**Background**

A small precision workshop sells parts for racing drones through hobby dealers. It wants to add a bare frame for a 4-inch FPV racing quadcopter. The builder adds motors, propellers, flight board, camera, antenna, battery and strap. Racers crash every week and repair at the field, and dealers want to stock few different spares.

**Goals**

- Carry four motors, each lifting 5 N at full power, with 102 mm propellers.
- Hold a nano camera, 14 x 14 mm with M2 side threads. Its tilt is set by hand from 20 to 55 degrees up and must stay put.
- Shield the camera's body and the board from knocks.
- Let a bent arm be changed without taking the board out, and the camera or board be reached without loosening the arms.
- Need one size of screwdriver.

**Constraints**

- 300 frames a year.
- Bare frame no heavier than 45 g. Ready to fly, under 250 g with 14 g motors, 2 g propellers, 20 g of electronics, a 3 g camera and a 110 g battery.
- No more than 200 mm between opposite arm tips, and at least 3 mm between neighbouring propellers.
- At full power a motor may rise no more than 0.3 mm against the centre.
- A 50 N vertical knock on an arm's tip must leave no permanent bend.
- The battery hangs below on a 10 mm strap and must stay in place in a 9 g turn.
- Boards: M2 patterns of 25.5 mm, on grommets 4 to 5 mm high, and of 20 mm. Motors: four M2 screws on a circle of 12 to 14 mm. Antenna: 10 mm across.
- Used outdoors, in dust and wet grass.
- The workshop cuts no carbon or glass laminate and prints no soft elastomers. One person assembles the kits by hand.

## Design

**What the loads come to**

Neighbouring propellers of 102 mm with a 3 mm gap need motors at least 105 mm apart. I put each motor 75 mm from the centre, which spaces them 75 x 1.414 = 106 mm and leaves 4 mm.

Thrust is the stiffness case and a crash the strength case. Where an arm leaves its clamp, 22.3 mm from the centre, thrust gives 5 x 52.7 = 264 N mm. A 50 N knock on the tip, 90.2 mm out, gives 50 x 67.9 = 3,400 N mm, thirteen times as much. The battery pulls 0.11 x 9.81 x 9 = 10 N on its strap.

**Two arms to a piece**

A one-piece X is stiff, but one bent arm scraps all four. Four separate arms make the smallest spare. Each would sit on two M2 screws 9.1 mm apart in 2.2 mm holes, and that play lets a motor swing 1.3 mm sideways. Two neighbours swinging together would cut the 4 mm gap to about 2.2 mm, below the limit.

I join the arms in pairs with a curved brace. The four screws of a pair are spread wider, so a motor can swing only about 0.5 mm and the gap stays above 3 mm. Both pairs are the same piece, one turned half round, so dealers stock one spare. Their mitred roots meet at the centre and bear on each other between two plates.

**Arms that are stiff without laminate**

Laminate is ruled out. Nylon of the same section, at about 1.7 GPa, would let a motor rise more than 6 mm. Aluminium 7075-T6 has 71 GPa and yields at about 500 MPa.

The arm is 6 mm wide and 3.5 mm thick. Left plain it would bear its loads, but the frame would weigh about 50 g, over its limit of 45 g. So I mill flutes up to 2.5 mm deep into the underside of arms and brace. They remove about 800 mm³ from a pair, or 2.3 g. The deepest leave a 1 mm top skin, with side walls of 1.2 to 1.5 mm in the arms and 0.8 mm in the brace.

- Stiffness: a solid arm would rise 5 x 52.7³ / (3 x 71,000 x 21.4) = 0.16 mm. Fluted along its whole length, with a second moment of 12.8 mm⁴, it would rise 0.27 mm. The real arm lies between, at about 0.2 mm.
- Strength: the weakest section is in the long flute just past the brace, 44 mm out. There the knock gives 50 x 46.2 / 6.6 = 350 MPa.

Each motor pad has slots for the 12 to 14 mm circles and a recess for the shaft's end. Beyond it a pointed guard with a triangular window keeps blows on the arm's tip off the motor.

The kit's motor screws are M2 x 6: they pass through 3.5 mm of pad and find 2.5 mm of thread in the motor. Some motors have thinner bases, so the leaflet must have the builder check, before powering up, that the tips clear the windings, and fit shorter screws if they don't.

**Clamping the roots and strapping the battery**

Both plates are 3 mm 7075-T6. Eight M2 x 8 countersunk screws come up from below and find 2.5 mm of thread in the top plate. If one arm's two screws took the knock alone, the outer one would see 50 x 79.6 / 9.1 = 440 N, or 210 MPa over its 2.07 mm² stress area. The screws are stainless A2-70, which yields at 450 MPa.

The heads lie 1 mm inside the lower plate, clear of the battery. Four rubber pads stand 0.5 mm out of that plate and grip the pack. The strap crosses the craft through a tunnel 11 mm wide and 2.2 mm high, cut into the arm roots. It stays inside the clamp and off the board.

**One height with or without a board**

Four pillars, 3 mm high, are milled in one piece with the top plate on the 25.5 mm pattern. A 7.5 mm nylon standoff caps each one. The builder lifts the standoffs off and sets the board's grommets on the pillars: 3 mm plus 4 to 5 mm gives 7 to 8 mm. The pod stays at nearly the same height, and the same M2 x 16 screws fit. The 20 mm board has its own threads in the plate. Its four screws are M2 x 8 with a 1.5 mm nylon washer under each head, so on grommets of 4 to 5 mm they find 1.5 to 2.5 mm of thread. That leaves at least 0.5 mm for the grommets to squeeze before a screw meets an arm.

**A pod for camera, antenna and board**

Two upright metal cheeks could hold the camera, but would leave the board open and need a separate antenna mount. A single shell does all three jobs. Soft elastomer is not available, so it is PA12 with 1.3 mm walls and a 2 mm rim round the lens opening, thinning to 1.2 mm at its lower end.

The camera sits in a 14.4 mm gap. Two M2 screws through the cheeks are its tilt axis and, once tightened, its brake. At about 100 N each, with friction of 0.2 acting at 2 mm, they hold 2 x 100 x 0.2 x 2 = 80 N mm. A 100 g jolt on a 3 g camera, 5 mm off its axis, needs 15 N mm. The PA12 creeps under the screws and lowers that hold, so the test must cover weeks of clamping. A pad under the roof stops the tilt at 20 degrees, and a block on the tail wall at 55.

The antenna pushes into a slit cup with two sprung lips.

The pod's skirt is narrower than the board, and alone it would leave the board's edges open to knocks. So a fence 1.3 mm thick hangs from the four feet. Its room is 35 mm square, which leaves a board 33 mm wide 1 mm on every side. It ends 1 mm above the top plate, and stays 5 mm inside the propellers' tips. Over each arm it has a gap 14 mm wide for leads and cooling air.

**Making 300 a year**

This is too few for moulds. The arms are milled from 4 mm plate and turned over once for tunnel and flutes. Inside corners of 0.8 mm radius let a 1.5 mm cutter through. The plates are milled too, and all three aluminium pieces are black anodised against wet grass. Standoffs are turned, and pads are cut with a steel-rule die. The pod is printed in nylon powder, which runs out of its open underside. Its insert holes are drilled afterwards, because printed holes come out small.

Screws and M2 x 4 heat-set inserts are bought. Blackened steel screws would rust in wet grass, so they are stainless. Every screw takes a T6 driver and has a locking patch.

**Room for the leads**

Motor leads run along the arms and enter by the gaps in the fence. Behind it, arches 4.8 mm high between the pod's feet let air through. The camera's lead runs forward under the deck to the board. The antenna's lead passes through the floor of its cup.

**Putting it together and repairing it**

The pads go into the lower plate, then both arm pairs, the top plate and the eight root screws. The standoffs drop onto their pillars. The pod gets its inserts, then the camera from below with its screws. It is set on the standoffs and held by four screws from underneath.

Those four screws pass outside the lower plate, so the pod comes off with the arms still clamped. To change an arm pair, take out its four screws, slacken the other four and slide it out; the board stays.

**Check against the brief**

- Frame mass: missed by estimate; to be weighed. Arms 20.1, top plate 5.9, lower plate and pads 4.8, pod 5.2 with 1.3 of it in the fence, small parts 4.8: about 40.8 g, or 44 g with the camera. The loose screws for the motors and the 20 mm board add 16 x 0.22 + 4 x 0.27 = 4.6 g. The bare frame then comes to about 45.4 g, just over its 45 g. The plates need larger pockets, to shed at least 0.4 g.
- Ready to fly: about 242 g plus the strap; to be weighed against the 250 g.
- Tip to tip: met, 180 mm.
- Propeller gap: met as drawn, 4 mm, and about 3.3 mm with the arms' play taken up. If the motors also shift 0.15 mm each in their slots, it is down to the 3 mm limit; to be measured on a built frame.
- Motor rise: met by estimate, about 0.2 mm; to be tested.
- 50 N knock: met by estimate, with a thin margin. Local peaks may reach 410 MPa, so the arm takes a set from a little over 60 N.
- Battery in a 9 g turn: the strap's tunnel and the pads are provided; grip to be tested.
- Camera tilt: 20 to 55 degrees met; holding to be tested.
- Boards, motors, antenna: met. The antenna's grip, about 12 N at each lip, is to be tested.
- Repair access and few spares: met. One driver: met. The screws that come with motors or a 20 mm board may need another, so the kit includes sixteen M2 x 6 screws for the motors and four M2 x 8 with their nylon washers for that board, all the screws stainless and for the T6 driver. These loose parts aren't in the model yet.
- Shielding: met for the camera's body and for a 25.5 mm board up to 33 mm wide, only partly for a 20 mm board and for the lens. The pod covers the board from above, and the fence surrounds its edges except at the gaps over the arms. A 20 mm board has its corners in those gaps: if it is 28 mm wide they reach 14 x 1.414 = 19.8 mm from the centre, 1 mm beyond the fence's outside. To shield them, the fence must still be carried out round those corners. At 45 degrees the lens barrel stands up to 2 mm beyond the rim. How hard a knock the fence takes, and the board's temperature at full power, are to be tested.
- Dust and wet grass: partly met. The aluminium is anodised and the screws are stainless, but nothing is sealed. The kit's leaflet must therefore tell the builder to coat the board with circuit lacquer; whether that is enough for the workshop is still to be asked.

Other weak spots, which stay open:

- Nylon cushions poorly. A 10 cm drop upside down brings 0.24 J. If the rim takes it alone and gives 1.8 mm, the peak is about 260 N, enough to dent it. Either the rim gets thicker, or the workshop agrees to dents; I have no answer yet.
- An arm with 18 g at its end should ring near 190 Hz, which the rotors pass at about 11,400 rpm. The flight board must filter that, so the leaflet must say so, and a test flight must show that it works.

design.py (build123d, millimetres) builds the pieces and their assembly, and ends with product, the parts list, where each made piece names the folder of its shop programs. Its other words: bodies: what moves as one, the first standing still; joins: how the copies of a body hold; joints: a tree, each at 0 in the pose drawn; holds_by: the pair that keeps a setting, or hand, or load; stops: copies that meet at the end of a range; cables: drawn only; order: each copy with the way it comes from, and how far; show: about six seconds of the product at work; carries: the load of its use; yearly: how many are made in a year; spec: the ratings, loads, sizes and flows of such a product.

FILE: design.py
"""4-inch FPV racing quadcopter frame: two arm pairs clamped between two plates, and a camera pod on four standoffs.

It is sold as a bare airframe; the builder adds motors, propellers, board, battery, strap, antenna and camera. Of these only
the camera is drawn: its tilt, set by hand, is the frame's one axis. The plates and the pod are drawn with their nose along +X.
"""

import functools
import math

from build123d import *


# The stack, from the floor up
PLATE_T = 3.0
ARM_T = 3.5
STANDOFF_D, STANDOFF_H, STANDOFF_EDGE = 4.7, 7.5, 0.15
LOWER_Z = 0.5  # the grip pads stand this far out of the lower plate
ARM_Z = LOWER_Z + PLATE_T
TOP_Z = ARM_Z + ARM_T
STANDOFF_Z = TOP_Z + PLATE_T
POD_Z = STANDOFF_Z + STANDOFF_H
NOSE_ANGLE = -45
EDGE = 0.25  # chamfer on arms and plates
BOARD_PITCH = 25.5  # 25.5 x 25.5 M2 flight controller pattern, corner forward
SMALL_BOARD_PITCH = 20.0  # 20 x 20 M2 flight controller pattern; its threads end on the arms
FOOT_R = BOARD_PITCH / math.sqrt(2)

# Each standoff caps a pillar of the top plate. To fit the board, the standoffs are lifted off and its 4 to 5 mm M2 grommets
# are set on the pillars: the pod stays at its height, and the same screws fill its inserts
PILLAR_D, PILLAR_H, PILLAR_EDGE = 3.6, 3.0, 0.2
SOCKET_D = 3.7  # in the standoff, a slip fit on the pillar
INSERT_D, INSERT_L, INSERT_OUT = 3.0, 4.0, 0.5  # M2 heat-set inserts stand out of the pod's feet as its pilots
INSERT_SEAT = 3.6  # in the standoff's top; it clears the knurl on the insert's proud end, 3.3 to 3.5 across

# Screws, all for a T6 driver
M2, M2_PITCH, M2_CLEAR = 2.0, 0.4, 2.2
TORX_D, TORX_LOBE, TORX_DEPTH = 1.75, 0.25, 0.7
SUNK_HEAD_D, SUNK_HEAD_H, SINK_D = 3.8, 1.2, 4.0  # ISO 14581 heads in recessed countersinks under both plates
SUNK_RIM = SUNK_HEAD_H - (SUNK_HEAD_D - M2) / 2
ROOT_SCREW_L, ROOT_SUNK = 8.0, 1.0  # 2.5 in the top plate's thread; the heads lie clear of the battery
STACK_SCREW_L, STACK_SUNK = 16.0, 0.2  # 2.2 past the inserts; tightened to 0.06 N m and held by their patches
BUTTON_D, BUTTON_H, BUTTON_R, CAMERA_SCREW_L = 3.5, 1.3, 0.8, 4.0  # tightened, they draw the cheeks onto the camera
ROOT_RECESS, STACK_RECESS = (sunk + SUNK_RIM - (SINK_D - SUNK_HEAD_D) / 2 for sunk in (ROOT_SUNK, STACK_SUNK))

# Arm pair
MOTOR_R = 75.0
ARM_W = 6.0
ROOT_HOLES = (10.6, 19.7)  # from the centre, along each arm
BRACE_W, BRACE_R, BRACE_CENTRE, BRACE_BLEND = 3.1, 64.5, 63.0, 25.0
CORNER_R = 0.8  # corners of windows and pockets take a 1.5 cutter
# Half a motor pad from neck to tip: (along the arm from the motor's axis, half width, radius)
PAD = [(-10.6, ARM_W / 2, 6), (-5.1, 7.9, 2.5), (0, 5.8, 2.5), (5.3, 7.9, 2.5), (8.2, 4.5, 5), (15.2, 1.6, 1)]
MOTOR_CIRCLES, SLOT_W = (12.0, 14.0), 2.3  # 4 x M2 motor base, on a circle of 12 to 14
RECESS_D, RECESS_DEPTH = 7.0, 1.5  # clears the motor's shaft and clip
GUARD_WINDOW = (6.9, 15.2, 3.2)  # triangles: base and tip from the motor's axis, half width
NECK_POCKET, NECK_DEPTH = (-6.8, -15.6, 3.0), 1.0
STRAP_W, STRAP_H = 11.0, 2.2  # a tunnel under the roots takes a 10 mm battery strap across the lower plate
FLUTES = [((14.2, 3.0), (16.2, 3.0), 2.5), ((36, 3.0), (57, 3.6), 2.5), ((62.2, 3.8), (78.4, 4.6), 1.2)]  # each end's (place, width), and the depth
BRACE_FLUTE_W, BRACE_FLUTE_DEPTH, BRACE_FLUTE_ARC = 1.5, 2.5, 34

# Plates
LOBE_R, LOBE_CORNER = 22.3, 0.6
WEB = 24.8  # the square between the lobes
EAR_W, NOTCH_R = 5.0, 1.6
EAR_PLAIN = 14.4  # from here out no chamfer mill passes the pillars, and the ears' top edges are only tumbled
OPENING_D = 11.0
POCKET_W, POCKET_L, POCKET_R, POCKET_AT, POCKET_DEPTH = 4.6, 9.4, 1.7, 9.0, 1.5  # four under each plate, between the arms
GRIP_T, GRIP_PLAY = POCKET_DEPTH + LOWER_Z, 0.2  # rubber pads in the lower plate's pockets keep the battery from sliding
GRIP_SIZE = (POCKET_W - 2 * GRIP_PLAY, POCKET_L - 2 * GRIP_PLAY, POCKET_R - GRIP_PLAY)

# Pod: z = 0 under its feet
WALL, CHEEK = 1.3, 8.4
SEAT_W = 14.4
SKIRT, WAIST = 22.1, (10.4, 8.7)  # the skirt's sharp corner, and the middle of its hollow front sides
# The skin's rings from the feet to the crown; each is a half: nose, brow, side ridge, cheek, tail corner, tail
RINGS = [
    [(SKIRT, 0, 0), (*WAIST, 0), (0, SKIRT, 0), (-12.6, CHEEK, 0), (-19.2, CHEEK, 0), (-21.4, 0, 0)],
    [(SKIRT, 0, 6.2), (*WAIST, 8.6), (0, SKIRT, 3.4), (-12.6, CHEEK, 6.5), (-19.2, CHEEK, 6.5), (-21.6, 0, 6.5)],
    [(SKIRT, 0, 9.4), (*WAIST, 11.9), (0, SKIRT, 6.4), (-12.6, CHEEK, 9), (-20.2, CHEEK, 9), (-22.4, 0, 9)],
    [(16, 0, 11), (8, 8.3, 12.9), (0, 16.8, 9), (-12.2, CHEEK, 11), (-21.2, CHEEK, 11), (-23.2, 0, 11)],
    [(6, 0, 13.4), (4.5, 8.3, 13.9), (-1.2, 11.4, 11.8), (-11, CHEEK, 13.5), (-21.9, CHEEK, 13.5), (-24.2, 0, 13.5)],
    [(-1, 0, 17.8), (-1, 7.3, 17.5), (-3.6, 8.6, 16), (-12, CHEEK, 16.6), (-22.2, CHEEK, 16.4), (-25.8, 0, 16.5)],
    [(-5.5, 0, 21.8), (-5.6, 5.8, 21.5), (-6.8, CHEEK, 21), (-15, CHEEK, 21.8), (-22.2, CHEEK, 20), (-27.3, 0, 20.5)],
    [(-9.1, 0, 26.6), (-9.1, 5.4, 26.6), (-9.6, CHEEK, 27), (-16.3, CHEEK, 26.4), (-21.2, CHEEK, 24.4), (-28, 0, 24.6)],
    [(-12.3, 0, 27.9), (-12.3, 4, 28), (-13.2, 6.2, 28.4), (-17, 5.8, 27.3), (-20.6, 4.6, 26.5), (-23.5, 0, 26.2)],
    [(-15, 0, 27.8), (-15, 1, 27.8), (-15.5, 1.6, 27.8), (-16.5, 1.6, 27.8), (-17.4, 1, 27.8), (-17.6, 0, 27.8)],
]
ROUNDING = (3.4, 2.0, 3.4, 2.0, 1.6, 4.0)  # how far the blend at each of these corners reaches
ARCH_H = 4.8
ARCH = [(10.0, 20.4, 4.0), (13.2, 20.4, 4.0), (15.5, 23.0, 4.6)]  # it flares outward: (from the centre, width, radius)
FOOT_D, FOOT_H = 5.4, 13.0  # posts for the inserts inside the skirt
INSERT_DEPTH, INSERT_MOUTH, TIP_D, TIP_DEPTH = 4.5, 3.3, 2.4, 6.4  # the insert's hole, its lead-in, and room for the screw's tip
# A fence hangs from the feet round the board; one up to 33 wide has 1 to spare on every side
FENCE_ROOM, FENCE_CORNER, FENCE_Z = 35.0, 1.0, (-6.5, 2.5)
FENCE_GAP = 14.0  # over each arm, for leads and air
FENCE_TAB_L, FENCE_TAB_W, FENCE_TAB_Z = 6.5, 3.6, 0.5  # from the middle of each foot into the fence's corner
TAIL_X = -11.0  # the tail overhangs the skirt from here back
TAIL_FLOOR = [(-26, -2), (-15.5, -2), (-15.5, 6.2), (-17.3, 8), (-26, 8)]  # from the side; it carries the tail foot, and the camera passes over its bevel
LENS_W, LENS_L, LENS_AT, LENS_TILT = 9.8, 17.8, (-8.5, 23.5), 58
HOOD_DEPTH, BEAD_R = 4.5, 0.5
HOOD_WALL, HOOD_LIP = 2.0, 1.2  # the rim where a crash lands on it, and its lower end
RIM = [(-22, 28.6, 0), (-9.8, 28.6, 7), (-3.4, 20.5, 9), (4, 16, 0)]  # the hood's crest from the side: (x, z, radius)
PIVOT = (-11.6, 19.0)
# The room through which a square camera case comes in and swings, from the side
CAMERA_ROOM = [(-11, 26.5), (-13.5, 26.5), (-20.9, 23.4), (-21.9, 20.6), (-21.8, 17), (-21.3, 13), (-19, 8.5), (-8, 8.5), (-4.2, 16), (-4.2, 17.4), (-9.2, 21)]
CAMERA_ROOM_EDGE = 1.2
BOSS_ROOT_D, BOSS_D, BOSS_Y, BOSS_DEPTH = 8.0, 5.6, 9.9, 1.5  # cones, rooted inside the cheeks
BOSS_BORE, PIVOT_HOLE = 3.9, 2.3  # they still take the screw when they are printed 0.25 small
VENT_W, VENT_H, VENT_R, VENT_Z = 10.6, 1.4, 0.3, (14.0, 16.3)
WINDOW, WINDOW_R = [(-5.4, 10.8), (-3.5, 14), (-4.8, 16.2), (-8.6, 16), (-10.4, 14.2)], 0.6
TIE_D, TIE_R, TAIL_TIE = 1.2, 13.7, (-16.8, 8.8)  # small holes in the deck and the tail
CUP_D, CUP_H, CUP_LEAN, CUP_AT = 13.0, 9.0, 37, (-27.8, 18.1)
CUP_BORE, BORE_BACK = 10.2, 0.3  # for a 10 mm antenna; set back, it leaves the front teeth thicker for a crash
# The cup's back is slit and springs open; lips in its rear teeth stand 0.3 into the antenna and press it with 12 N each
SLIT_W, SLIT_L = 0.8, 2.8
LIP_H, LIP_L, LIP_ROOT, LIP_ARC, LIP_ANGLES = 0.5, 3.0, 0.1, 24, (135, 225)
CUP_NOTCH = (4.0, 6.0, 2.5)  # width at the floor, width at the mouth, depth
STEM_D, STEM_L, STEM_LEAN, LEAD_D = 6.4, 11.0, 54, 3.0  # stay under the cup, and the way of the antenna's lead

CAMERA_W, CAMERA_CORNER, CAMERA_BACK, CAMERA_FRONT = 14.0, 1.0, 7.0, 2.0  # the case, behind and ahead of its side threads
SIDE_THREAD = 3.5
BARREL_D, BARREL_TIP, BARREL_EDGE, GLASS_D = 8.0, 9.0, 1.0, 5.0
PLUG_W, PLUG_H, PLUG_L, PLUG_OUT, PLUG_Z = 5.6, 2.4, 4.0, 0.5, -4.5  # keyed 3-pin plugs at both ends of its lead: 5 V, ground, video
RIBBON_T, RIBBON_Z, RIBBON_X = 0.8, 7.0, (-10.0, 2.0)  # three wires side by side run forward under the deck
TILT, TILT_RANGE = 45, (20, 55)
STOP_W, STOP_FROM = 6.0, 5.3  # a block on the tail's wall meets the camera's back at the highest tilt
ROOF_PAD = (-6.8, -1.0)  # from and to, along the camera; it backs the hood, and meets the camera's top at the lowest tilt

ON_BASE = (Align.CENTER, Align.CENTER, Align.MIN)
ARM_ANGLES = (0, 90)
ARM_SPOTS = [spot for r in ROOT_HOLES for spot in ((r, 0), (0, r))]
PADS = [Rot(0, 0, angle) * Pos(MOTOR_R, 0) for angle in ARM_ANGLES]
LENS = Plane(Pos(LENS_AT[0], 0, LENS_AT[1]) * Rot(0, 90 - LENS_TILT, 0))
CUP = Plane(Pos(CUP_AT[0], 0, CUP_AT[1]) * Rot(0, -CUP_LEAN, 0))
BORE = Plane(CUP.location * Pos(-BORE_BACK, 0))
STEM = Plane(Pos(CUP.offset(1.5 * WALL).origin) * Rot(0, -STEM_LEAN, 0))


def rounded_outline(corners):
    """A face from (x, y, radius) corners."""
    with BuildSketch() as sketch:
        Polygon(*[corner[:2] for corner in corners], align=None)
        for x, y, radius in corners:
            if radius:
                fillet(sketch.vertices().sort_by_distance((x, y, 0))[0], radius)
    return sketch.sketch


def triangle(base, tip, half):
    corners = [(base, half, CORNER_R), (base, -half, CORNER_R), (tip, 0, CORNER_R)]
    return rounded_outline(corners if tip > base else corners[::-1])


@functools.cache
def arm_outline():
    """Arms along +X and +Y, and the brace between them."""
    half = ARM_W / 2  # the root is mitred through the centre and bears on the other pair's
    side = [(MOTOR_R + x, y, radius) for x, y, radius in PAD]
    arm = [(x, -y, radius) for x, y, radius in side] + side[::-1]
    arms = rounded_outline([(half, -half, 0), *arm, (half, half, 0), *[(y, x, radius) for x, y, radius in arm[::-1]], (-half, half, 0)])
    reach = BRACE_CENTRE - math.sqrt(BRACE_R**2 - (BRACE_CENTRE - half) ** 2)
    with BuildSketch() as sketch:
        Rectangle(reach + BRACE_W, reach + BRACE_W, align=Align.MIN)
        with Locations((BRACE_CENTRE, BRACE_CENTRE)):
            Circle(BRACE_R, mode=Mode.SUBTRACT)
        add(arms)
        fillet([sketch.vertices().sort_by_distance(end)[0] for end in ((reach, half, 0), (half, reach, 0))], BRACE_BLEND)
    return sketch.sketch


@functools.cache
def brace_window():
    with BuildSketch() as sketch:
        with Locations((ARM_W / 2, ARM_W / 2)):
            Rectangle(MOTOR_R / 2, MOTOR_R / 2, align=Align.MIN)
        with Locations((BRACE_CENTRE, BRACE_CENTRE)):
            Circle(BRACE_R + BRACE_W, mode=Mode.SUBTRACT)
        fillet(sketch.vertices(), CORNER_R)
    return sketch.sketch


def motor_slots():
    inner, outer = (d / 2 for d in MOTOR_CIRCLES)
    with BuildSketch() as sketch:
        with PolarLocations((inner + outer) / 2, 4, 45):
            SlotCenterToCenter(outer - inner, SLOT_W)
    return sketch.sketch


def flute(inner, outer):
    """A round-ended slot along X that widens from one (place, width) to the other."""
    (x0, w0), (x1, w1) = inner, outer
    taper = math.degrees(math.asin((w1 - w0) / 2 / (x1 - x0)))
    flanks = [Vector(x, 0) + Vector(0, side * w / 2).rotate(Axis.Z, side * taper) for x, w, side in ((x0, w0, -1), (x1, w1, -1), (x1, w1, 1), (x0, w0, 1))]
    with BuildSketch() as sketch:
        with BuildLine():
            Line(flanks[0], flanks[1])
            ThreePointArc(flanks[1], (x1 + w1 / 2, 0), flanks[2])
            Line(flanks[2], flanks[3])
            ThreePointArc(flanks[3], (x0 - w0 / 2, 0), flanks[0])
        make_face()
    return sketch.sketch


def brace_line():
    """The middle of the brace, as far as its flute runs."""
    return CenterArc((BRACE_CENTRE, BRACE_CENTRE), BRACE_R + BRACE_W / 2, 225 - BRACE_FLUTE_ARC / 2, BRACE_FLUTE_ARC).edge()


def make_arm_pair():
    outline, window, slots = arm_outline(), brace_window(), motor_slots()
    guard, neck = triangle(*GUARD_WINDOW), triangle(*NECK_POCKET)
    flutes, middle = [(flute(inner, outer), depth) for inner, outer, depth in FLUTES], brace_line()
    with BuildPart() as arm:
        with BuildSketch():
            add(outline)
            add(window, mode=Mode.SUBTRACT)
            with Locations(*PADS):
                add(guard, mode=Mode.SUBTRACT)
        extrude(amount=ARM_T)
        with BuildSketch(Plane.XY.offset(ARM_T)):
            with Locations(*PADS):
                Circle(RECESS_D / 2)
        extrude(amount=-RECESS_DEPTH, mode=Mode.SUBTRACT)
        with BuildSketch(Plane.XY.offset(ARM_T)):
            with Locations(*PADS):
                add(neck)
        extrude(amount=-NECK_DEPTH, mode=Mode.SUBTRACT)
        faces = arm.faces().sort_by(Axis.Z)
        chamfer(faces[0].edges() + faces[-1].edges(), EDGE)
        with BuildSketch():
            with Locations(*PADS):
                add(slots)
            with Locations(*ARM_SPOTS):
                Circle(M2_CLEAR / 2)
        extrude(amount=ARM_T, mode=Mode.SUBTRACT)

        # Underside: half of the strap's tunnel, and the flutes
        with BuildSketch():
            Rectangle(STRAP_W, WEB, rotation=45)
        extrude(amount=STRAP_H, mode=Mode.SUBTRACT)
        for shape, depth in flutes:
            with BuildSketch():
                with Locations(*[Rot(0, 0, angle) for angle in ARM_ANGLES]):
                    add(shape)
            extrude(amount=depth, mode=Mode.SUBTRACT)
        with BuildSketch():
            SlotArc(middle, BRACE_FLUTE_W)
        extrude(amount=BRACE_FLUTE_DEPTH, mode=Mode.SUBTRACT)
    return arm.part


def plate_outline(ears):
    """A square web with a lobe over each arm; the ears carry the standoffs."""
    with BuildSketch() as sketch:
        Rectangle(WEB, WEB)
        for angle in (45, 135):
            RectangleRounded(2 * LOBE_R, ARM_W, LOBE_CORNER, rotation=angle)
        if ears:
            for angle in (0, 90):
                SlotCenterToCenter(2 * FOOT_R, EAR_W, rotation=angle)
        fillet([v for v in sketch.vertices() if math.hypot(v.X, v.Y) < FOOT_R], NOTCH_R)
        Circle(OPENING_D / 2, mode=Mode.SUBTRACT)
    return sketch.sketch


def spots(radii, start):
    """Four points on each of these radii, the first at that angle."""
    return [(r * math.cos(math.radians(a)), r * math.sin(math.radians(a))) for r in radii for a in range(start, start + 360, 90)]


ROOT_SPOTS = spots(ROOT_HOLES, 45)
SMALL_BOARD_SPOTS = spots([SMALL_BOARD_PITCH / math.sqrt(2)], 45)
FOOT_SPOTS = spots([FOOT_R], 0)


def from_below(points, z=0):
    return Locations(*[Location((x, y, z), (180, 0, 0)) for x, y in points])


def plate_pockets():
    with BuildSketch() as sketch:
        with PolarLocations(POCKET_AT, 4):
            RectangleRounded(POCKET_W, POCKET_L, POCKET_R)
    return sketch.sketch


def make_top_plate():
    outline, pockets = plate_outline(ears=True), plate_pockets()
    with BuildPart() as plate:
        extrude(outline, PLATE_T)
        chamfer(plate.edges().filter_by(Plane.XY), EDGE)
        with BuildSketch(Plane.XY.offset(PLATE_T)):
            for angle in (0, 90):
                SlotCenterToCenter(2 * FOOT_R, EAR_W, rotation=angle)
            Rectangle(2 * EAR_PLAIN, 2 * EAR_PLAIN, mode=Mode.SUBTRACT)
        extrude(amount=-EDGE)
        with Locations(*[(x, y, PLATE_T) for x, y in FOOT_SPOTS]):
            Cylinder(PILLAR_D / 2, PILLAR_H, align=ON_BASE)
        chamfer(plate.edges().group_by(Axis.Z)[-1], PILLAR_EDGE)
        extrude(pockets, POCKET_DEPTH, mode=Mode.SUBTRACT)
        with from_below(ROOT_SPOTS + SMALL_BOARD_SPOTS):
            Hole(M2 / 2)
        with from_below(FOOT_SPOTS, STACK_RECESS):
            CounterSinkHole(M2_CLEAR / 2, SINK_D / 2, counter_sink_angle=90)
    return plate.part


def make_lower_plate():
    outline, pockets = plate_outline(ears=False), plate_pockets()  # its opening is like the top plate's
    with BuildPart() as plate:
        extrude(outline, PLATE_T)
        chamfer(plate.edges().filter_by(Plane.XY), EDGE)
        extrude(pockets, POCKET_DEPTH, mode=Mode.SUBTRACT)
        with from_below(ROOT_SPOTS, ROOT_RECESS):
            CounterSinkHole(M2_CLEAR / 2, SINK_D / 2, counter_sink_angle=90)
    return plate.part


def make_grip_pad():
    with BuildPart() as pad:
        with BuildSketch():
            RectangleRounded(*GRIP_SIZE)
        extrude(amount=GRIP_T)
    return pad.part


def make_standoff():
    with BuildPart() as standoff:
        Cylinder(STANDOFF_D / 2, STANDOFF_H, align=ON_BASE)
        with Locations((0, 0, STANDOFF_H)):
            Hole(INSERT_SEAT / 2, INSERT_OUT)
        chamfer(standoff.edges().group_by(Axis.Z)[-1].sort_by(SortBy.RADIUS)[0], STANDOFF_EDGE)
        with from_below([(0, 0)]):
            CounterBoreHole(M2_CLEAR / 2, SOCKET_D / 2, PILLAR_H)
        chamfer(standoff.edges().group_by(Axis.Z)[0].sort_by(SortBy.RADIUS)[0], STANDOFF_EDGE)
    return standoff.part


def inset(rings, wall):
    """The rings moved inward, square to the facets that meet at each corner."""

    def moved(i, j):
        ring, column = rings[i], [r[j] for r in rings[max(i - 1, 0) : i + 2]]
        sides = (ring[j] - ring[j - 1], ring[(j + 1) % len(ring)] - ring[j])
        normals = [side.cross(b - a).normalized() for side in sides for a, b in zip(column, column[1:])]
        mean = sum(normals, Vector()) / len(normals)
        return ring[j] - mean * (wall / mean.dot(mean))

    return [[moved(i, j) for j in range(len(ring))] for i, ring in enumerate(rings)]


def section(ring):
    """Control points of a ring's blended corners and of the flats between them."""
    reach = ROUNDING + ROUNDING[-2:0:-1]

    def back(j, k):
        side = ring[k] - ring[j]
        return ring[j] + side * min(reach[j] / side.length, 0.45)

    sides = [(j, (j + 1) % len(ring)) for j in range(len(ring))]
    return [span for j, k in sides for span in ([back(j, j - 1), ring[j], back(j, k)], [back(j, k), back(k, j)])]


@functools.cache
def pod_body(wall=0.0):
    """The skin, as smooth patches along its rings; with a wall, the room inside it, which runs out at the bottom."""
    rings = [[Vector(p) for p in half] + [Vector(x, -y, z) for x, y, z in half[-2:0:-1]] for half in RINGS]
    if wall:
        bottom, *middle, _ = inset(rings, wall)
        rings = [[Vector(p.X, p.Y, -wall) for p in bottom], *middle, [p - Vector(0, 0, wall) for p in rings[-1]]]
    sections, faces = [section(ring) for ring in rings], []
    for strip in zip(*sections):
        seams = [strip[0], *[[(p + q) / 2 for p, q in zip(a, b)] for a, b in zip(strip[1:-2], strip[2:-1])], strip[-1]]
        faces += [Face.make_bezier_surface(list(rows)) for rows in zip(seams, strip[1:-1], seams[1:])]
    caps = [Face(Wire([Edge.make_bezier(*span) for span in end])) for end in (sections[0], sections[-1])]
    return Solid(Shell(faces + caps))


def camera_room():
    with BuildPart() as room:
        with BuildSketch(Plane.XZ):
            Polygon(*CAMERA_ROOM, align=None)
        extrude(amount=SEAT_W / 2, both=True)
        fillet(room.edges().filter_by(Plane.XZ), CAMERA_ROOM_EDGE)
    return room.part


def pod_room():
    """The hollow and the camera's room, less the three front feet, the tail's floor, the cup's base and the two tilt stops."""
    lowest, highest = (Plane(Pos(PIVOT[0], 0, PIVOT[1]) * Rot(0, -tilt, 0)) for tilt in TILT_RANGE)
    hollow, swing = pod_body(WALL), camera_room()
    with BuildPart() as room:
        add(hollow)
        add(swing)
        with BuildSketch():
            with Locations(*[(x, y) for x, y in FOOT_SPOTS if x > TAIL_X]):
                Circle(FOOT_D / 2)
        extrude(amount=FOOT_H, both=True, mode=Mode.SUBTRACT)
        with BuildSketch(Plane.XZ):
            Polygon(*TAIL_FLOOR, align=None)
        extrude(amount=SKIRT / 2, both=True, mode=Mode.SUBTRACT)
        with BuildSketch(CUP):
            Circle(CUP_D / 2)
        extrude(amount=CUP_H, mode=Mode.SUBTRACT)
        with BuildSketch(highest.offset(STOP_FROM)):
            with Locations((-CAMERA_BACK, 0)):
                Rectangle(CAMERA_W, STOP_W, align=(Align.MAX, Align.CENTER))
        extrude(amount=CAMERA_W, mode=Mode.SUBTRACT)
        with BuildSketch(lowest.offset(CAMERA_W / 2)):
            with Locations((ROOF_PAD[0], 0)):
                Rectangle(ROOF_PAD[1] - ROOF_PAD[0], STOP_W, align=(Align.MIN, Align.CENTER))
        extrude(amount=CAMERA_W, mode=Mode.SUBTRACT)
    return room.part


def lens_hood():
    above = rounded_outline([*RIM, (RIM[-1][0], 2 * RIM[0][1], 0), (RIM[0][0], 2 * RIM[0][1], 0)])
    with BuildPart() as hood:
        with BuildSketch(LENS):
            with Locations(((HOOD_LIP - HOOD_WALL) / 2, 0)):
                SlotOverall(LENS_L + HOOD_WALL + HOOD_LIP, LENS_W + 2 * HOOD_WALL)
        extrude(amount=HOOD_DEPTH, both=True)
        with BuildSketch(Plane.XZ):
            add(above)
        extrude(amount=CHEEK, both=True, mode=Mode.SUBTRACT)
        crest = [edge for face in hood.faces() if face.normal_at().dot(LENS.z_dir) > 0.5 for edge in face.edges()]
        fillet([edge for edge in crest if crest.count(edge) == 1], BEAD_R)
    return hood.part


def antenna_cup():
    floor, mouth, depth = CUP_NOTCH
    with BuildPart() as cup:
        with BuildSketch(CUP):
            Circle(CUP_D / 2)
        extrude(amount=CUP_H)
        fillet(cup.edges().filter_by(GeomType.CIRCLE).sort_by(Axis.Z)[0], WALL)
        for angle in (0, 90):
            with BuildSketch(Plane(CUP.location * Rot(0, 0, angle) * Pos(0, 0, CUP_H) * Rot(90, 0, 0))):
                Polygon((-floor / 2, -depth), (floor / 2, -depth), (mouth / 2, 0), (-mouth / 2, 0), align=None)
            extrude(amount=CUP_D, both=True, mode=Mode.SUBTRACT)
        with BuildSketch(STEM):
            Circle(STEM_D / 2)
        extrude(amount=-STEM_L)
    return cup.part


def cup_lips():
    """A ridge inside each rear tooth, with a ramp to each side."""
    with BuildPart() as lips:
        for angle in LIP_ANGLES:
            with BuildSketch(Plane(BORE.location * Rot(0, 0, angle - LIP_ARC / 2) * Pos(CUP_BORE / 2, 0, CUP_H - LIP_L / 2) * Rot(90, 0, 0))):
                Polygon((-LIP_H, 0), (LIP_ROOT, -LIP_L / 2), (LIP_ROOT, LIP_L / 2 - LIP_ROOT), align=None)
            revolve(axis=Axis(BORE.origin, BORE.z_dir), revolution_arc=LIP_ARC)
    return lips.part


def camera_bosses():
    with BuildPart() as bosses:
        with Locations(*[Location((PIVOT[0], side * (CHEEK - 2 * WALL), PIVOT[1]), (-side * 90, 0, 0)) for side in (1, -1)]):
            Cone(BOSS_ROOT_D / 2, BOSS_D / 2, BOSS_Y - CHEEK + 2 * WALL, align=ON_BASE)
        fillet(bosses.edges().filter_by(GeomType.CIRCLE).group_by(SortBy.RADIUS)[0], BEAD_R)
    return bosses.part


def arches():
    with BuildPart() as cutter:
        for angle in range(45, 360, 90):
            for reach, width, radius in ARCH:
                with BuildSketch(Plane(Rot(0, 0, angle) * Rot(90, 0, 0)).offset(reach)):
                    RectangleRounded(width, 2 * ARCH_H, radius)
            loft(ruled=True)
    return cutter.part


def board_fence():
    """A square with its corners at the feet, open from below over each arm."""
    low, high = FENCE_Z
    outside = FENCE_ROOM + 2 * WALL
    with BuildPart() as fence:
        with BuildSketch(Plane.XY.offset(low)):
            RectangleRounded(outside, outside, FENCE_CORNER + WALL, rotation=45)
            RectangleRounded(FENCE_ROOM, FENCE_ROOM, FENCE_CORNER, rotation=45, mode=Mode.SUBTRACT)
        extrude(amount=high - low)
        with BuildSketch(Plane.XY.offset(low)):
            for angle in (45, 135):
                Rectangle(2 * FENCE_ROOM, FENCE_GAP, rotation=angle)
        extrude(amount=-low, mode=Mode.SUBTRACT)
        with BuildSketch(Plane.XY.offset(FENCE_TAB_Z)):
            with PolarLocations(FOOT_R, 4):
                Rectangle(FENCE_TAB_L, FENCE_TAB_W, align=(Align.MIN, Align.CENTER))
        extrude(amount=high - FENCE_TAB_Z)
    return fence.part


def make_pod():
    skin, room, gaps, lips, fence = pod_body(), pod_room(), arches(), cup_lips(), board_fence()
    fittings = [lens_hood(), antenna_cup(), camera_bosses()]
    window = rounded_outline([(x, z, WINDOW_R) for x, z in WINDOW])
    with BuildPart() as pod:
        add(skin)
        for fitting in fittings:
            add(fitting)
        add(room, mode=Mode.SUBTRACT)

        # Arches between the feet, the overhang of the tail, the tail foot, and the board's fence
        add(gaps, mode=Mode.SUBTRACT)
        with BuildSketch():
            with Locations((TAIL_X, 0)):
                Rectangle(SKIRT, SKIRT, align=(Align.MAX, Align.CENTER))
        extrude(amount=ARCH_H, both=True, mode=Mode.SUBTRACT)
        with Locations((-FOOT_R, 0)):
            Cylinder(FOOT_D / 2, ARCH_H, align=ON_BASE)
        add(fence)
        with from_below(FOOT_SPOTS):
            CounterSinkHole(INSERT_D / 2, INSERT_MOUTH / 2, INSERT_DEPTH, counter_sink_angle=90)
            Hole(TIP_D / 2, TIP_DEPTH)

        # Lens opening, front vents and side windows
        with BuildSketch(LENS):
            SlotOverall(LENS_L, LENS_W)
        extrude(amount=HOOD_DEPTH + WALL, both=True, mode=Mode.SUBTRACT)
        with BuildSketch(Plane.YZ):
            with Locations(*[(0, z) for z in VENT_Z]):
                RectangleRounded(VENT_W, VENT_H, VENT_R)
        extrude(amount=VENT_W, both=True, mode=Mode.SUBTRACT)
        with BuildSketch(Plane.XZ):
            add(window)
            with Locations(TAIL_TIE):
                Circle(TIE_D / 2)
        extrude(amount=SKIRT, both=True, mode=Mode.SUBTRACT)
        with PolarLocations(TIE_R, 3, -90, 270):
            Hole(TIE_D / 2)

        # Camera pivot
        with Locations(*[Location((PIVOT[0], side * BOSS_Y, PIVOT[1]), (-side * 90, 0, 0)) for side in (1, -1)]):
            CounterBoreHole(PIVOT_HOLE / 2, BOSS_BORE / 2, BOSS_DEPTH, depth=CHEEK)

        # Antenna seat
        with BuildSketch(BORE.offset(WALL)):
            Circle(CUP_BORE / 2)
        extrude(amount=CUP_H, mode=Mode.SUBTRACT)
        add(lips)
        with BuildSketch(CUP.offset(-WALL)):
            with Locations((-CUP_D / 2, 0)):
                SlotOverall(2 * SLIT_L, SLIT_W)
        extrude(amount=CUP_H + WALL, mode=Mode.SUBTRACT)
        with BuildSketch(STEM):
            Circle(LEAD_D / 2)
        extrude(amount=-STEM_L, mode=Mode.SUBTRACT)
    return pod.part


def make_camera():
    """It looks along +X; its two M2 side threads lie on Y, and its lead is plugged into its back."""
    with BuildPart() as camera:
        with BuildSketch(Plane.YZ.offset(-CAMERA_BACK)):
            RectangleRounded(CAMERA_W, CAMERA_W, CAMERA_CORNER)
        extrude(amount=CAMERA_BACK + CAMERA_FRONT)
        with BuildSketch(Plane.YZ):
            Circle(BARREL_D / 2)
        extrude(amount=BARREL_TIP)
        chamfer(camera.edges().sort_by(Axis.X)[-1], BARREL_EDGE)
        with Locations(Plane.YZ.offset(BARREL_TIP)):
            Hole(GLASS_D / 2, BEAD_R)
        with Locations(*[Location((0, side * CAMERA_W / 2, 0), (-side * 90, 0, 0)) for side in (1, -1)]):
            Hole(M2 / 2, SIDE_THREAD)
        with BuildSketch(Plane.YZ.offset(-CAMERA_BACK)):
            with Locations((0, PLUG_Z)):
                Trapezoid(PLUG_W, PLUG_H, 80)
        extrude(amount=-PLUG_OUT)
    return camera.part


def make_lead_plug():
    """The wires enter at the origin."""
    with BuildPart() as plug:
        with BuildSketch(Plane.YZ):
            Trapezoid(PLUG_W, PLUG_H, 80)
        extrude(amount=PLUG_L)
    return plug.part


def torx():
    with BuildSketch() as sketch:
        Circle(TORX_D / 2)
        with PolarLocations(TORX_D / 2, 6):
            Circle(TORX_LOBE, mode=Mode.SUBTRACT)
    return sketch.sketch


def countersunk_screw(length):
    """The top of the head is at z = 0."""
    recess = torx()
    with BuildPart() as screw:
        with BuildSketch(Plane.XZ):
            Polygon((0, 0), (0, -length), (M2 / 2 - EDGE, -length), (M2 / 2, EDGE - length), (M2 / 2, -SUNK_HEAD_H), (SUNK_HEAD_D / 2, -SUNK_RIM), (SUNK_HEAD_D / 2, 0), align=None)
        revolve(axis=Axis.Z)
        with BuildSketch():
            add(recess)
        extrude(amount=-TORX_DEPTH, mode=Mode.SUBTRACT)
    return screw.part


def make_root_screw():
    return countersunk_screw(ROOT_SCREW_L)


def make_stack_screw():
    return countersunk_screw(STACK_SCREW_L)


def make_insert():
    with BuildPart() as insert:
        Cylinder(INSERT_D / 2, INSERT_L, align=(Align.CENTER, Align.CENTER, Align.MAX))
        Hole(M2 / 2)
    return insert.part


def make_camera_screw():
    recess = torx()
    with BuildPart() as screw:
        Cylinder(BUTTON_D / 2, BUTTON_H, align=ON_BASE)
        fillet(screw.edges().sort_by(Axis.Z)[-1], BUTTON_R)
        with BuildSketch():
            Circle(M2 / 2)
        extrude(amount=-CAMERA_SCREW_L)
        chamfer(screw.edges().sort_by(Axis.Z)[0], EDGE)
        with BuildSketch(Plane.XY.offset(BUTTON_H)):
            add(recess)
        extrude(amount=-TORX_DEPTH, mode=Mode.SUBTRACT)
    return screw.part


NOSE = Rot(0, 0, NOSE_ANGLE)
TILT_AXIS = NOSE * Pos(PIVOT[0], 0, POD_Z + PIVOT[1])

if __name__ == "__main__":
    arm_pair, standoff, grip_pad, insert = make_arm_pair(), make_standoff(), make_grip_pad(), make_insert()
    root_screw, stack_screw, camera_screw = make_root_screw(), make_stack_screw(), make_camera_screw()
    assembly = Compound(children=[
        NOSE * Location((0, 0, LOWER_Z)) * make_lower_plate(),  # Lower plate-1
        *[NOSE * place * grip_pad for place in PolarLocations(POCKET_AT, 4)],  # Grip pad
        Location((0, 0, ARM_Z), (0, 0, NOSE_ANGLE - 45)) * arm_pair,  # Arm pair-1
        Location((0, 0, ARM_Z), (0, 0, NOSE_ANGLE + 135)) * arm_pair,  # Arm pair-2
        NOSE * Location((0, 0, TOP_Z)) * make_top_plate(),  # Top plate-1
        *[NOSE * Location((x, y, LOWER_Z + ROOT_SUNK), (180, 0, 0)) * root_screw for x, y in ROOT_SPOTS],  # Root screw
        *[NOSE * Location((x, y, STANDOFF_Z)) * standoff for x, y in FOOT_SPOTS],  # Standoff
        NOSE * Location((0, 0, POD_Z)) * make_pod(),  # Pod-1
        *[NOSE * Location((x, y, POD_Z - INSERT_OUT), (180, 0, 0)) * insert for x, y in FOOT_SPOTS],  # Insert
        *[NOSE * Location((x, y, TOP_Z + STACK_SUNK), (180, 0, 0)) * stack_screw for x, y in FOOT_SPOTS],  # Stack screw
        TILT_AXIS * Rot(0, -TILT, 0) * make_camera(),  # Camera-1
        NOSE * Location((RIBBON_X[-1], 0, POD_Z + RIBBON_Z)) * make_lead_plug(),  # Lead plug-1
        *[TILT_AXIS * Location((0, side * (BOSS_Y - BOSS_DEPTH), 0), (-side * 90, 0, 0)) * camera_screw for side in (1, -1)],  # Camera screw
    ])


def copies(name, count):
    return [f"{name}-{k + 1}" for k in range(count)]


def thread(male, start, end):
    return {"male": male, "d": M2, "pitch": M2_PITCH, "from": list(start), "to": list(end)}


def heading(forward, left, up):
    """A direction or a point in the craft's own axes."""
    return list(Vector(forward, left, up).rotate(Axis.Z, NOSE_ANGLE))


THRUST = 5.0  # N from each motor at full power: size 1804 to 2004, four cells
KNOCK = 50.0  # N on the tip of a guard
CAMERA_WAY = [(2, -2.5), (-1.3, -1.9), (0.1, -1.8), (1.2, -1.9), (5, -4.6), (0, -25)]  # out of the pod: round the stop, under the hood's lip and over the tail's floor
PLUG = Plane(TILT_AXIS * Rot(0, -TILT, 0) * Pos(-CAMERA_BACK - PLUG_OUT, 0, PLUG_Z))
PAD_CENTRES = [("Arm pair-1", MOTOR_R, 0), ("Arm pair-1", 0, -MOTOR_R), ("Arm pair-2", -MOTOR_R, 0), ("Arm pair-2", 0, MOTOR_R)]

product = {
    "name": "FPV racing quadcopter frame, 4 inch",
    "yearly": 300,
    "pieces": {
        "Arm pair": {"folder": "arm_pair", "material": "aluminium 7075-T6", "finish": "black anodised"},
        "Top plate": {"folder": "top_plate", "material": "aluminium 7075-T6", "finish": "black anodised"},
        "Lower plate": {"folder": "lower_plate", "material": "aluminium 7075-T6", "finish": "black anodised"},
        "Grip pad": {"folder": "grip_pad", "material": "rubber CR", "finish": "black rubber"},
        "Standoff": {"folder": "standoff", "material": "PA6", "finish": "#c6d2f2 plastic"},
        "Pod": {"folder": "pod", "material": "PA12", "finish": "#2e2e30 plastic"},
        "Root screw": {"bought": "countersunk Torx screw ISO 14581 M2 x 8, stainless A2-70, with nylon patch thread lock", "material": "stainless steel", "finish": "stainless steel",
                       "threads": [thread(True, (0, 0, -SUNK_HEAD_H), (0, 0, -ROOT_SCREW_L))]},
        "Stack screw": {"bought": "countersunk Torx screw ISO 14581 M2 x 16, stainless A2-70, with nylon patch thread lock", "material": "stainless steel", "finish": "stainless steel",
                        "threads": [thread(True, (0, 0, -SUNK_HEAD_H), (0, 0, -STACK_SCREW_L))]},
        "Insert": {"bought": "INSERT M2x4"},
        "Camera screw": {"bought": "button head Torx screw M2 x 4, stainless A2-70, with nylon patch thread lock", "material": "stainless steel", "finish": "stainless steel",
                         "threads": [thread(True, (0, 0, 0), (0, 0, -CAMERA_SCREW_L))]},
        # It is the builder's, and no part of the kit; the frame only holds it
        "Camera": {"bought": "nano FPV camera 14 x 14, 5 V 0.6 W, with brass side threads", "material": "PC", "finish": "#0a0a0a plastic", "grams": 3,
                   "threads": [thread(False, (0, side * CAMERA_W / 2, 0), (0, side * (CAMERA_W / 2 - SIDE_THREAD), 0)) for side in (1, -1)]},
        "Lead plug": {"bought": "3-pin plug, pitch 1.25", "material": "PA6", "finish": "black plastic"},
    },
    "bodies": {"frame": ["Lower plate-1"], "camera": ["Camera-1", *copies("Camera screw", 2)]},
    "joins": [*[[pad, "Lower plate-1", "glue"] for pad in copies("Grip pad", 4)], *[[insert, "Pod-1", "press"] for insert in copies("Insert", 4)]],
    "joints": [
        # Both screws are slackened to set the tilt, and both clamp; one is named
        {"name": "camera tilt", "type": "hinge", "on": "frame", "moves": "camera", "at": list(TILT_AXIS.position), "axis": heading(0, -1, 0),
         "range": [end - TILT for end in TILT_RANGE], "holds_by": ["Camera screw-1", "Pod-1"]},
    ],
    "stops": [{"joint": "camera tilt", "at": end - TILT, "between": ["Camera-1", "Pod-1"]} for end in TILT_RANGE],
    # The pillars locate the standoffs, and these the pod's inserts, until the screws come from below.
    "order": [
        {"put": ["Lower plate-1"]},
        {"put": copies("Grip pad", 4), "from": [0, 0, -1], "travel": 5},
        {"put": ["Arm pair-1"], "from": [0, 0, 1], "travel": 10},
        {"put": ["Arm pair-2"], "from": [0, 0, 1], "travel": 10},
        {"put": ["Top plate-1"], "from": [0, 0, 1], "travel": 10},
        {"put": copies("Root screw", 8), "from": [0, 0, -1], "travel": 12},
        {"put": copies("Standoff", 4), "from": [0, 0, 1], "travel": 10},
        {"group": "pod", "steps": [
            {"put": ["Pod-1"]},
            {"put": copies("Insert", 4), "from": [0, 0, -1], "travel": 8},
            {"put": ["Camera-1"], "path": [heading(forward, 0, up) for forward, up in CAMERA_WAY]},
            {"put": ["Lead plug-1"], "from": [0, 0, -1], "travel": 15},  # it comes on the camera's lead, and is tucked in
            {"put": ["Camera screw-1"], "from": heading(0, 1, 0), "travel": 20},
            {"put": ["Camera screw-2"], "from": heading(0, -1, 0), "travel": 20},
        ]},
        {"put": ["@pod"], "from": [0, 0, 1], "travel": 15},
        {"put": copies("Stack screw", 4), "from": [0, 0, -1], "travel": 25},
    ],
    "show": [
        {"move": {"camera tilt": TILT_RANGE[0] - TILT}, "seconds": 2},
        {"move": {"camera tilt": TILT_RANGE[1] - TILT}, "seconds": 2.5},
        {"move": {"camera tilt": 0}, "seconds": 1.5},
    ],
    # The kit has no drives or boards. The one rail is the camera's: 5 V, 0.12 A from the builder's flight controller.
    # That board is left off, so the lead's plug is connected to nothing and hangs by its wires over the board's place
    "cables": [{"d": RIBBON_T, "finish": "black rubber", "through": [
        ["camera", list(PLUG.origin), list(-PLUG.x_dir)],
        *[["frame", heading(x, 0, POD_Z + RIBBON_Z), heading(1, 0, 0)] for x in RIBBON_X],
    ]}],
    "carries": [{"on": ["Lower plate-1"], "newtons": 10}],  # the strap of a 110 g battery, in a turn of 9 g
    "spec": {
        "mates": [["Top plate-1", f"holes {BOARD_PITCH:g}"], ["Top plate-1", f"holes {SMALL_BOARD_PITCH:g}"]],
        "grams": 43,
        "loads": [
            *[{"on": arm, "newtons": THRUST, "way": [0, 0, 1], "at": [x, y, TOP_Z]} for arm, x, y in PAD_CENTRES],
            {"on": "Arm pair-1", "newtons": KNOCK, "way": [0, 0, 1], "at": [MOTOR_R + PAD[-1][0], 0, ARM_Z]},
        ],
    },
}
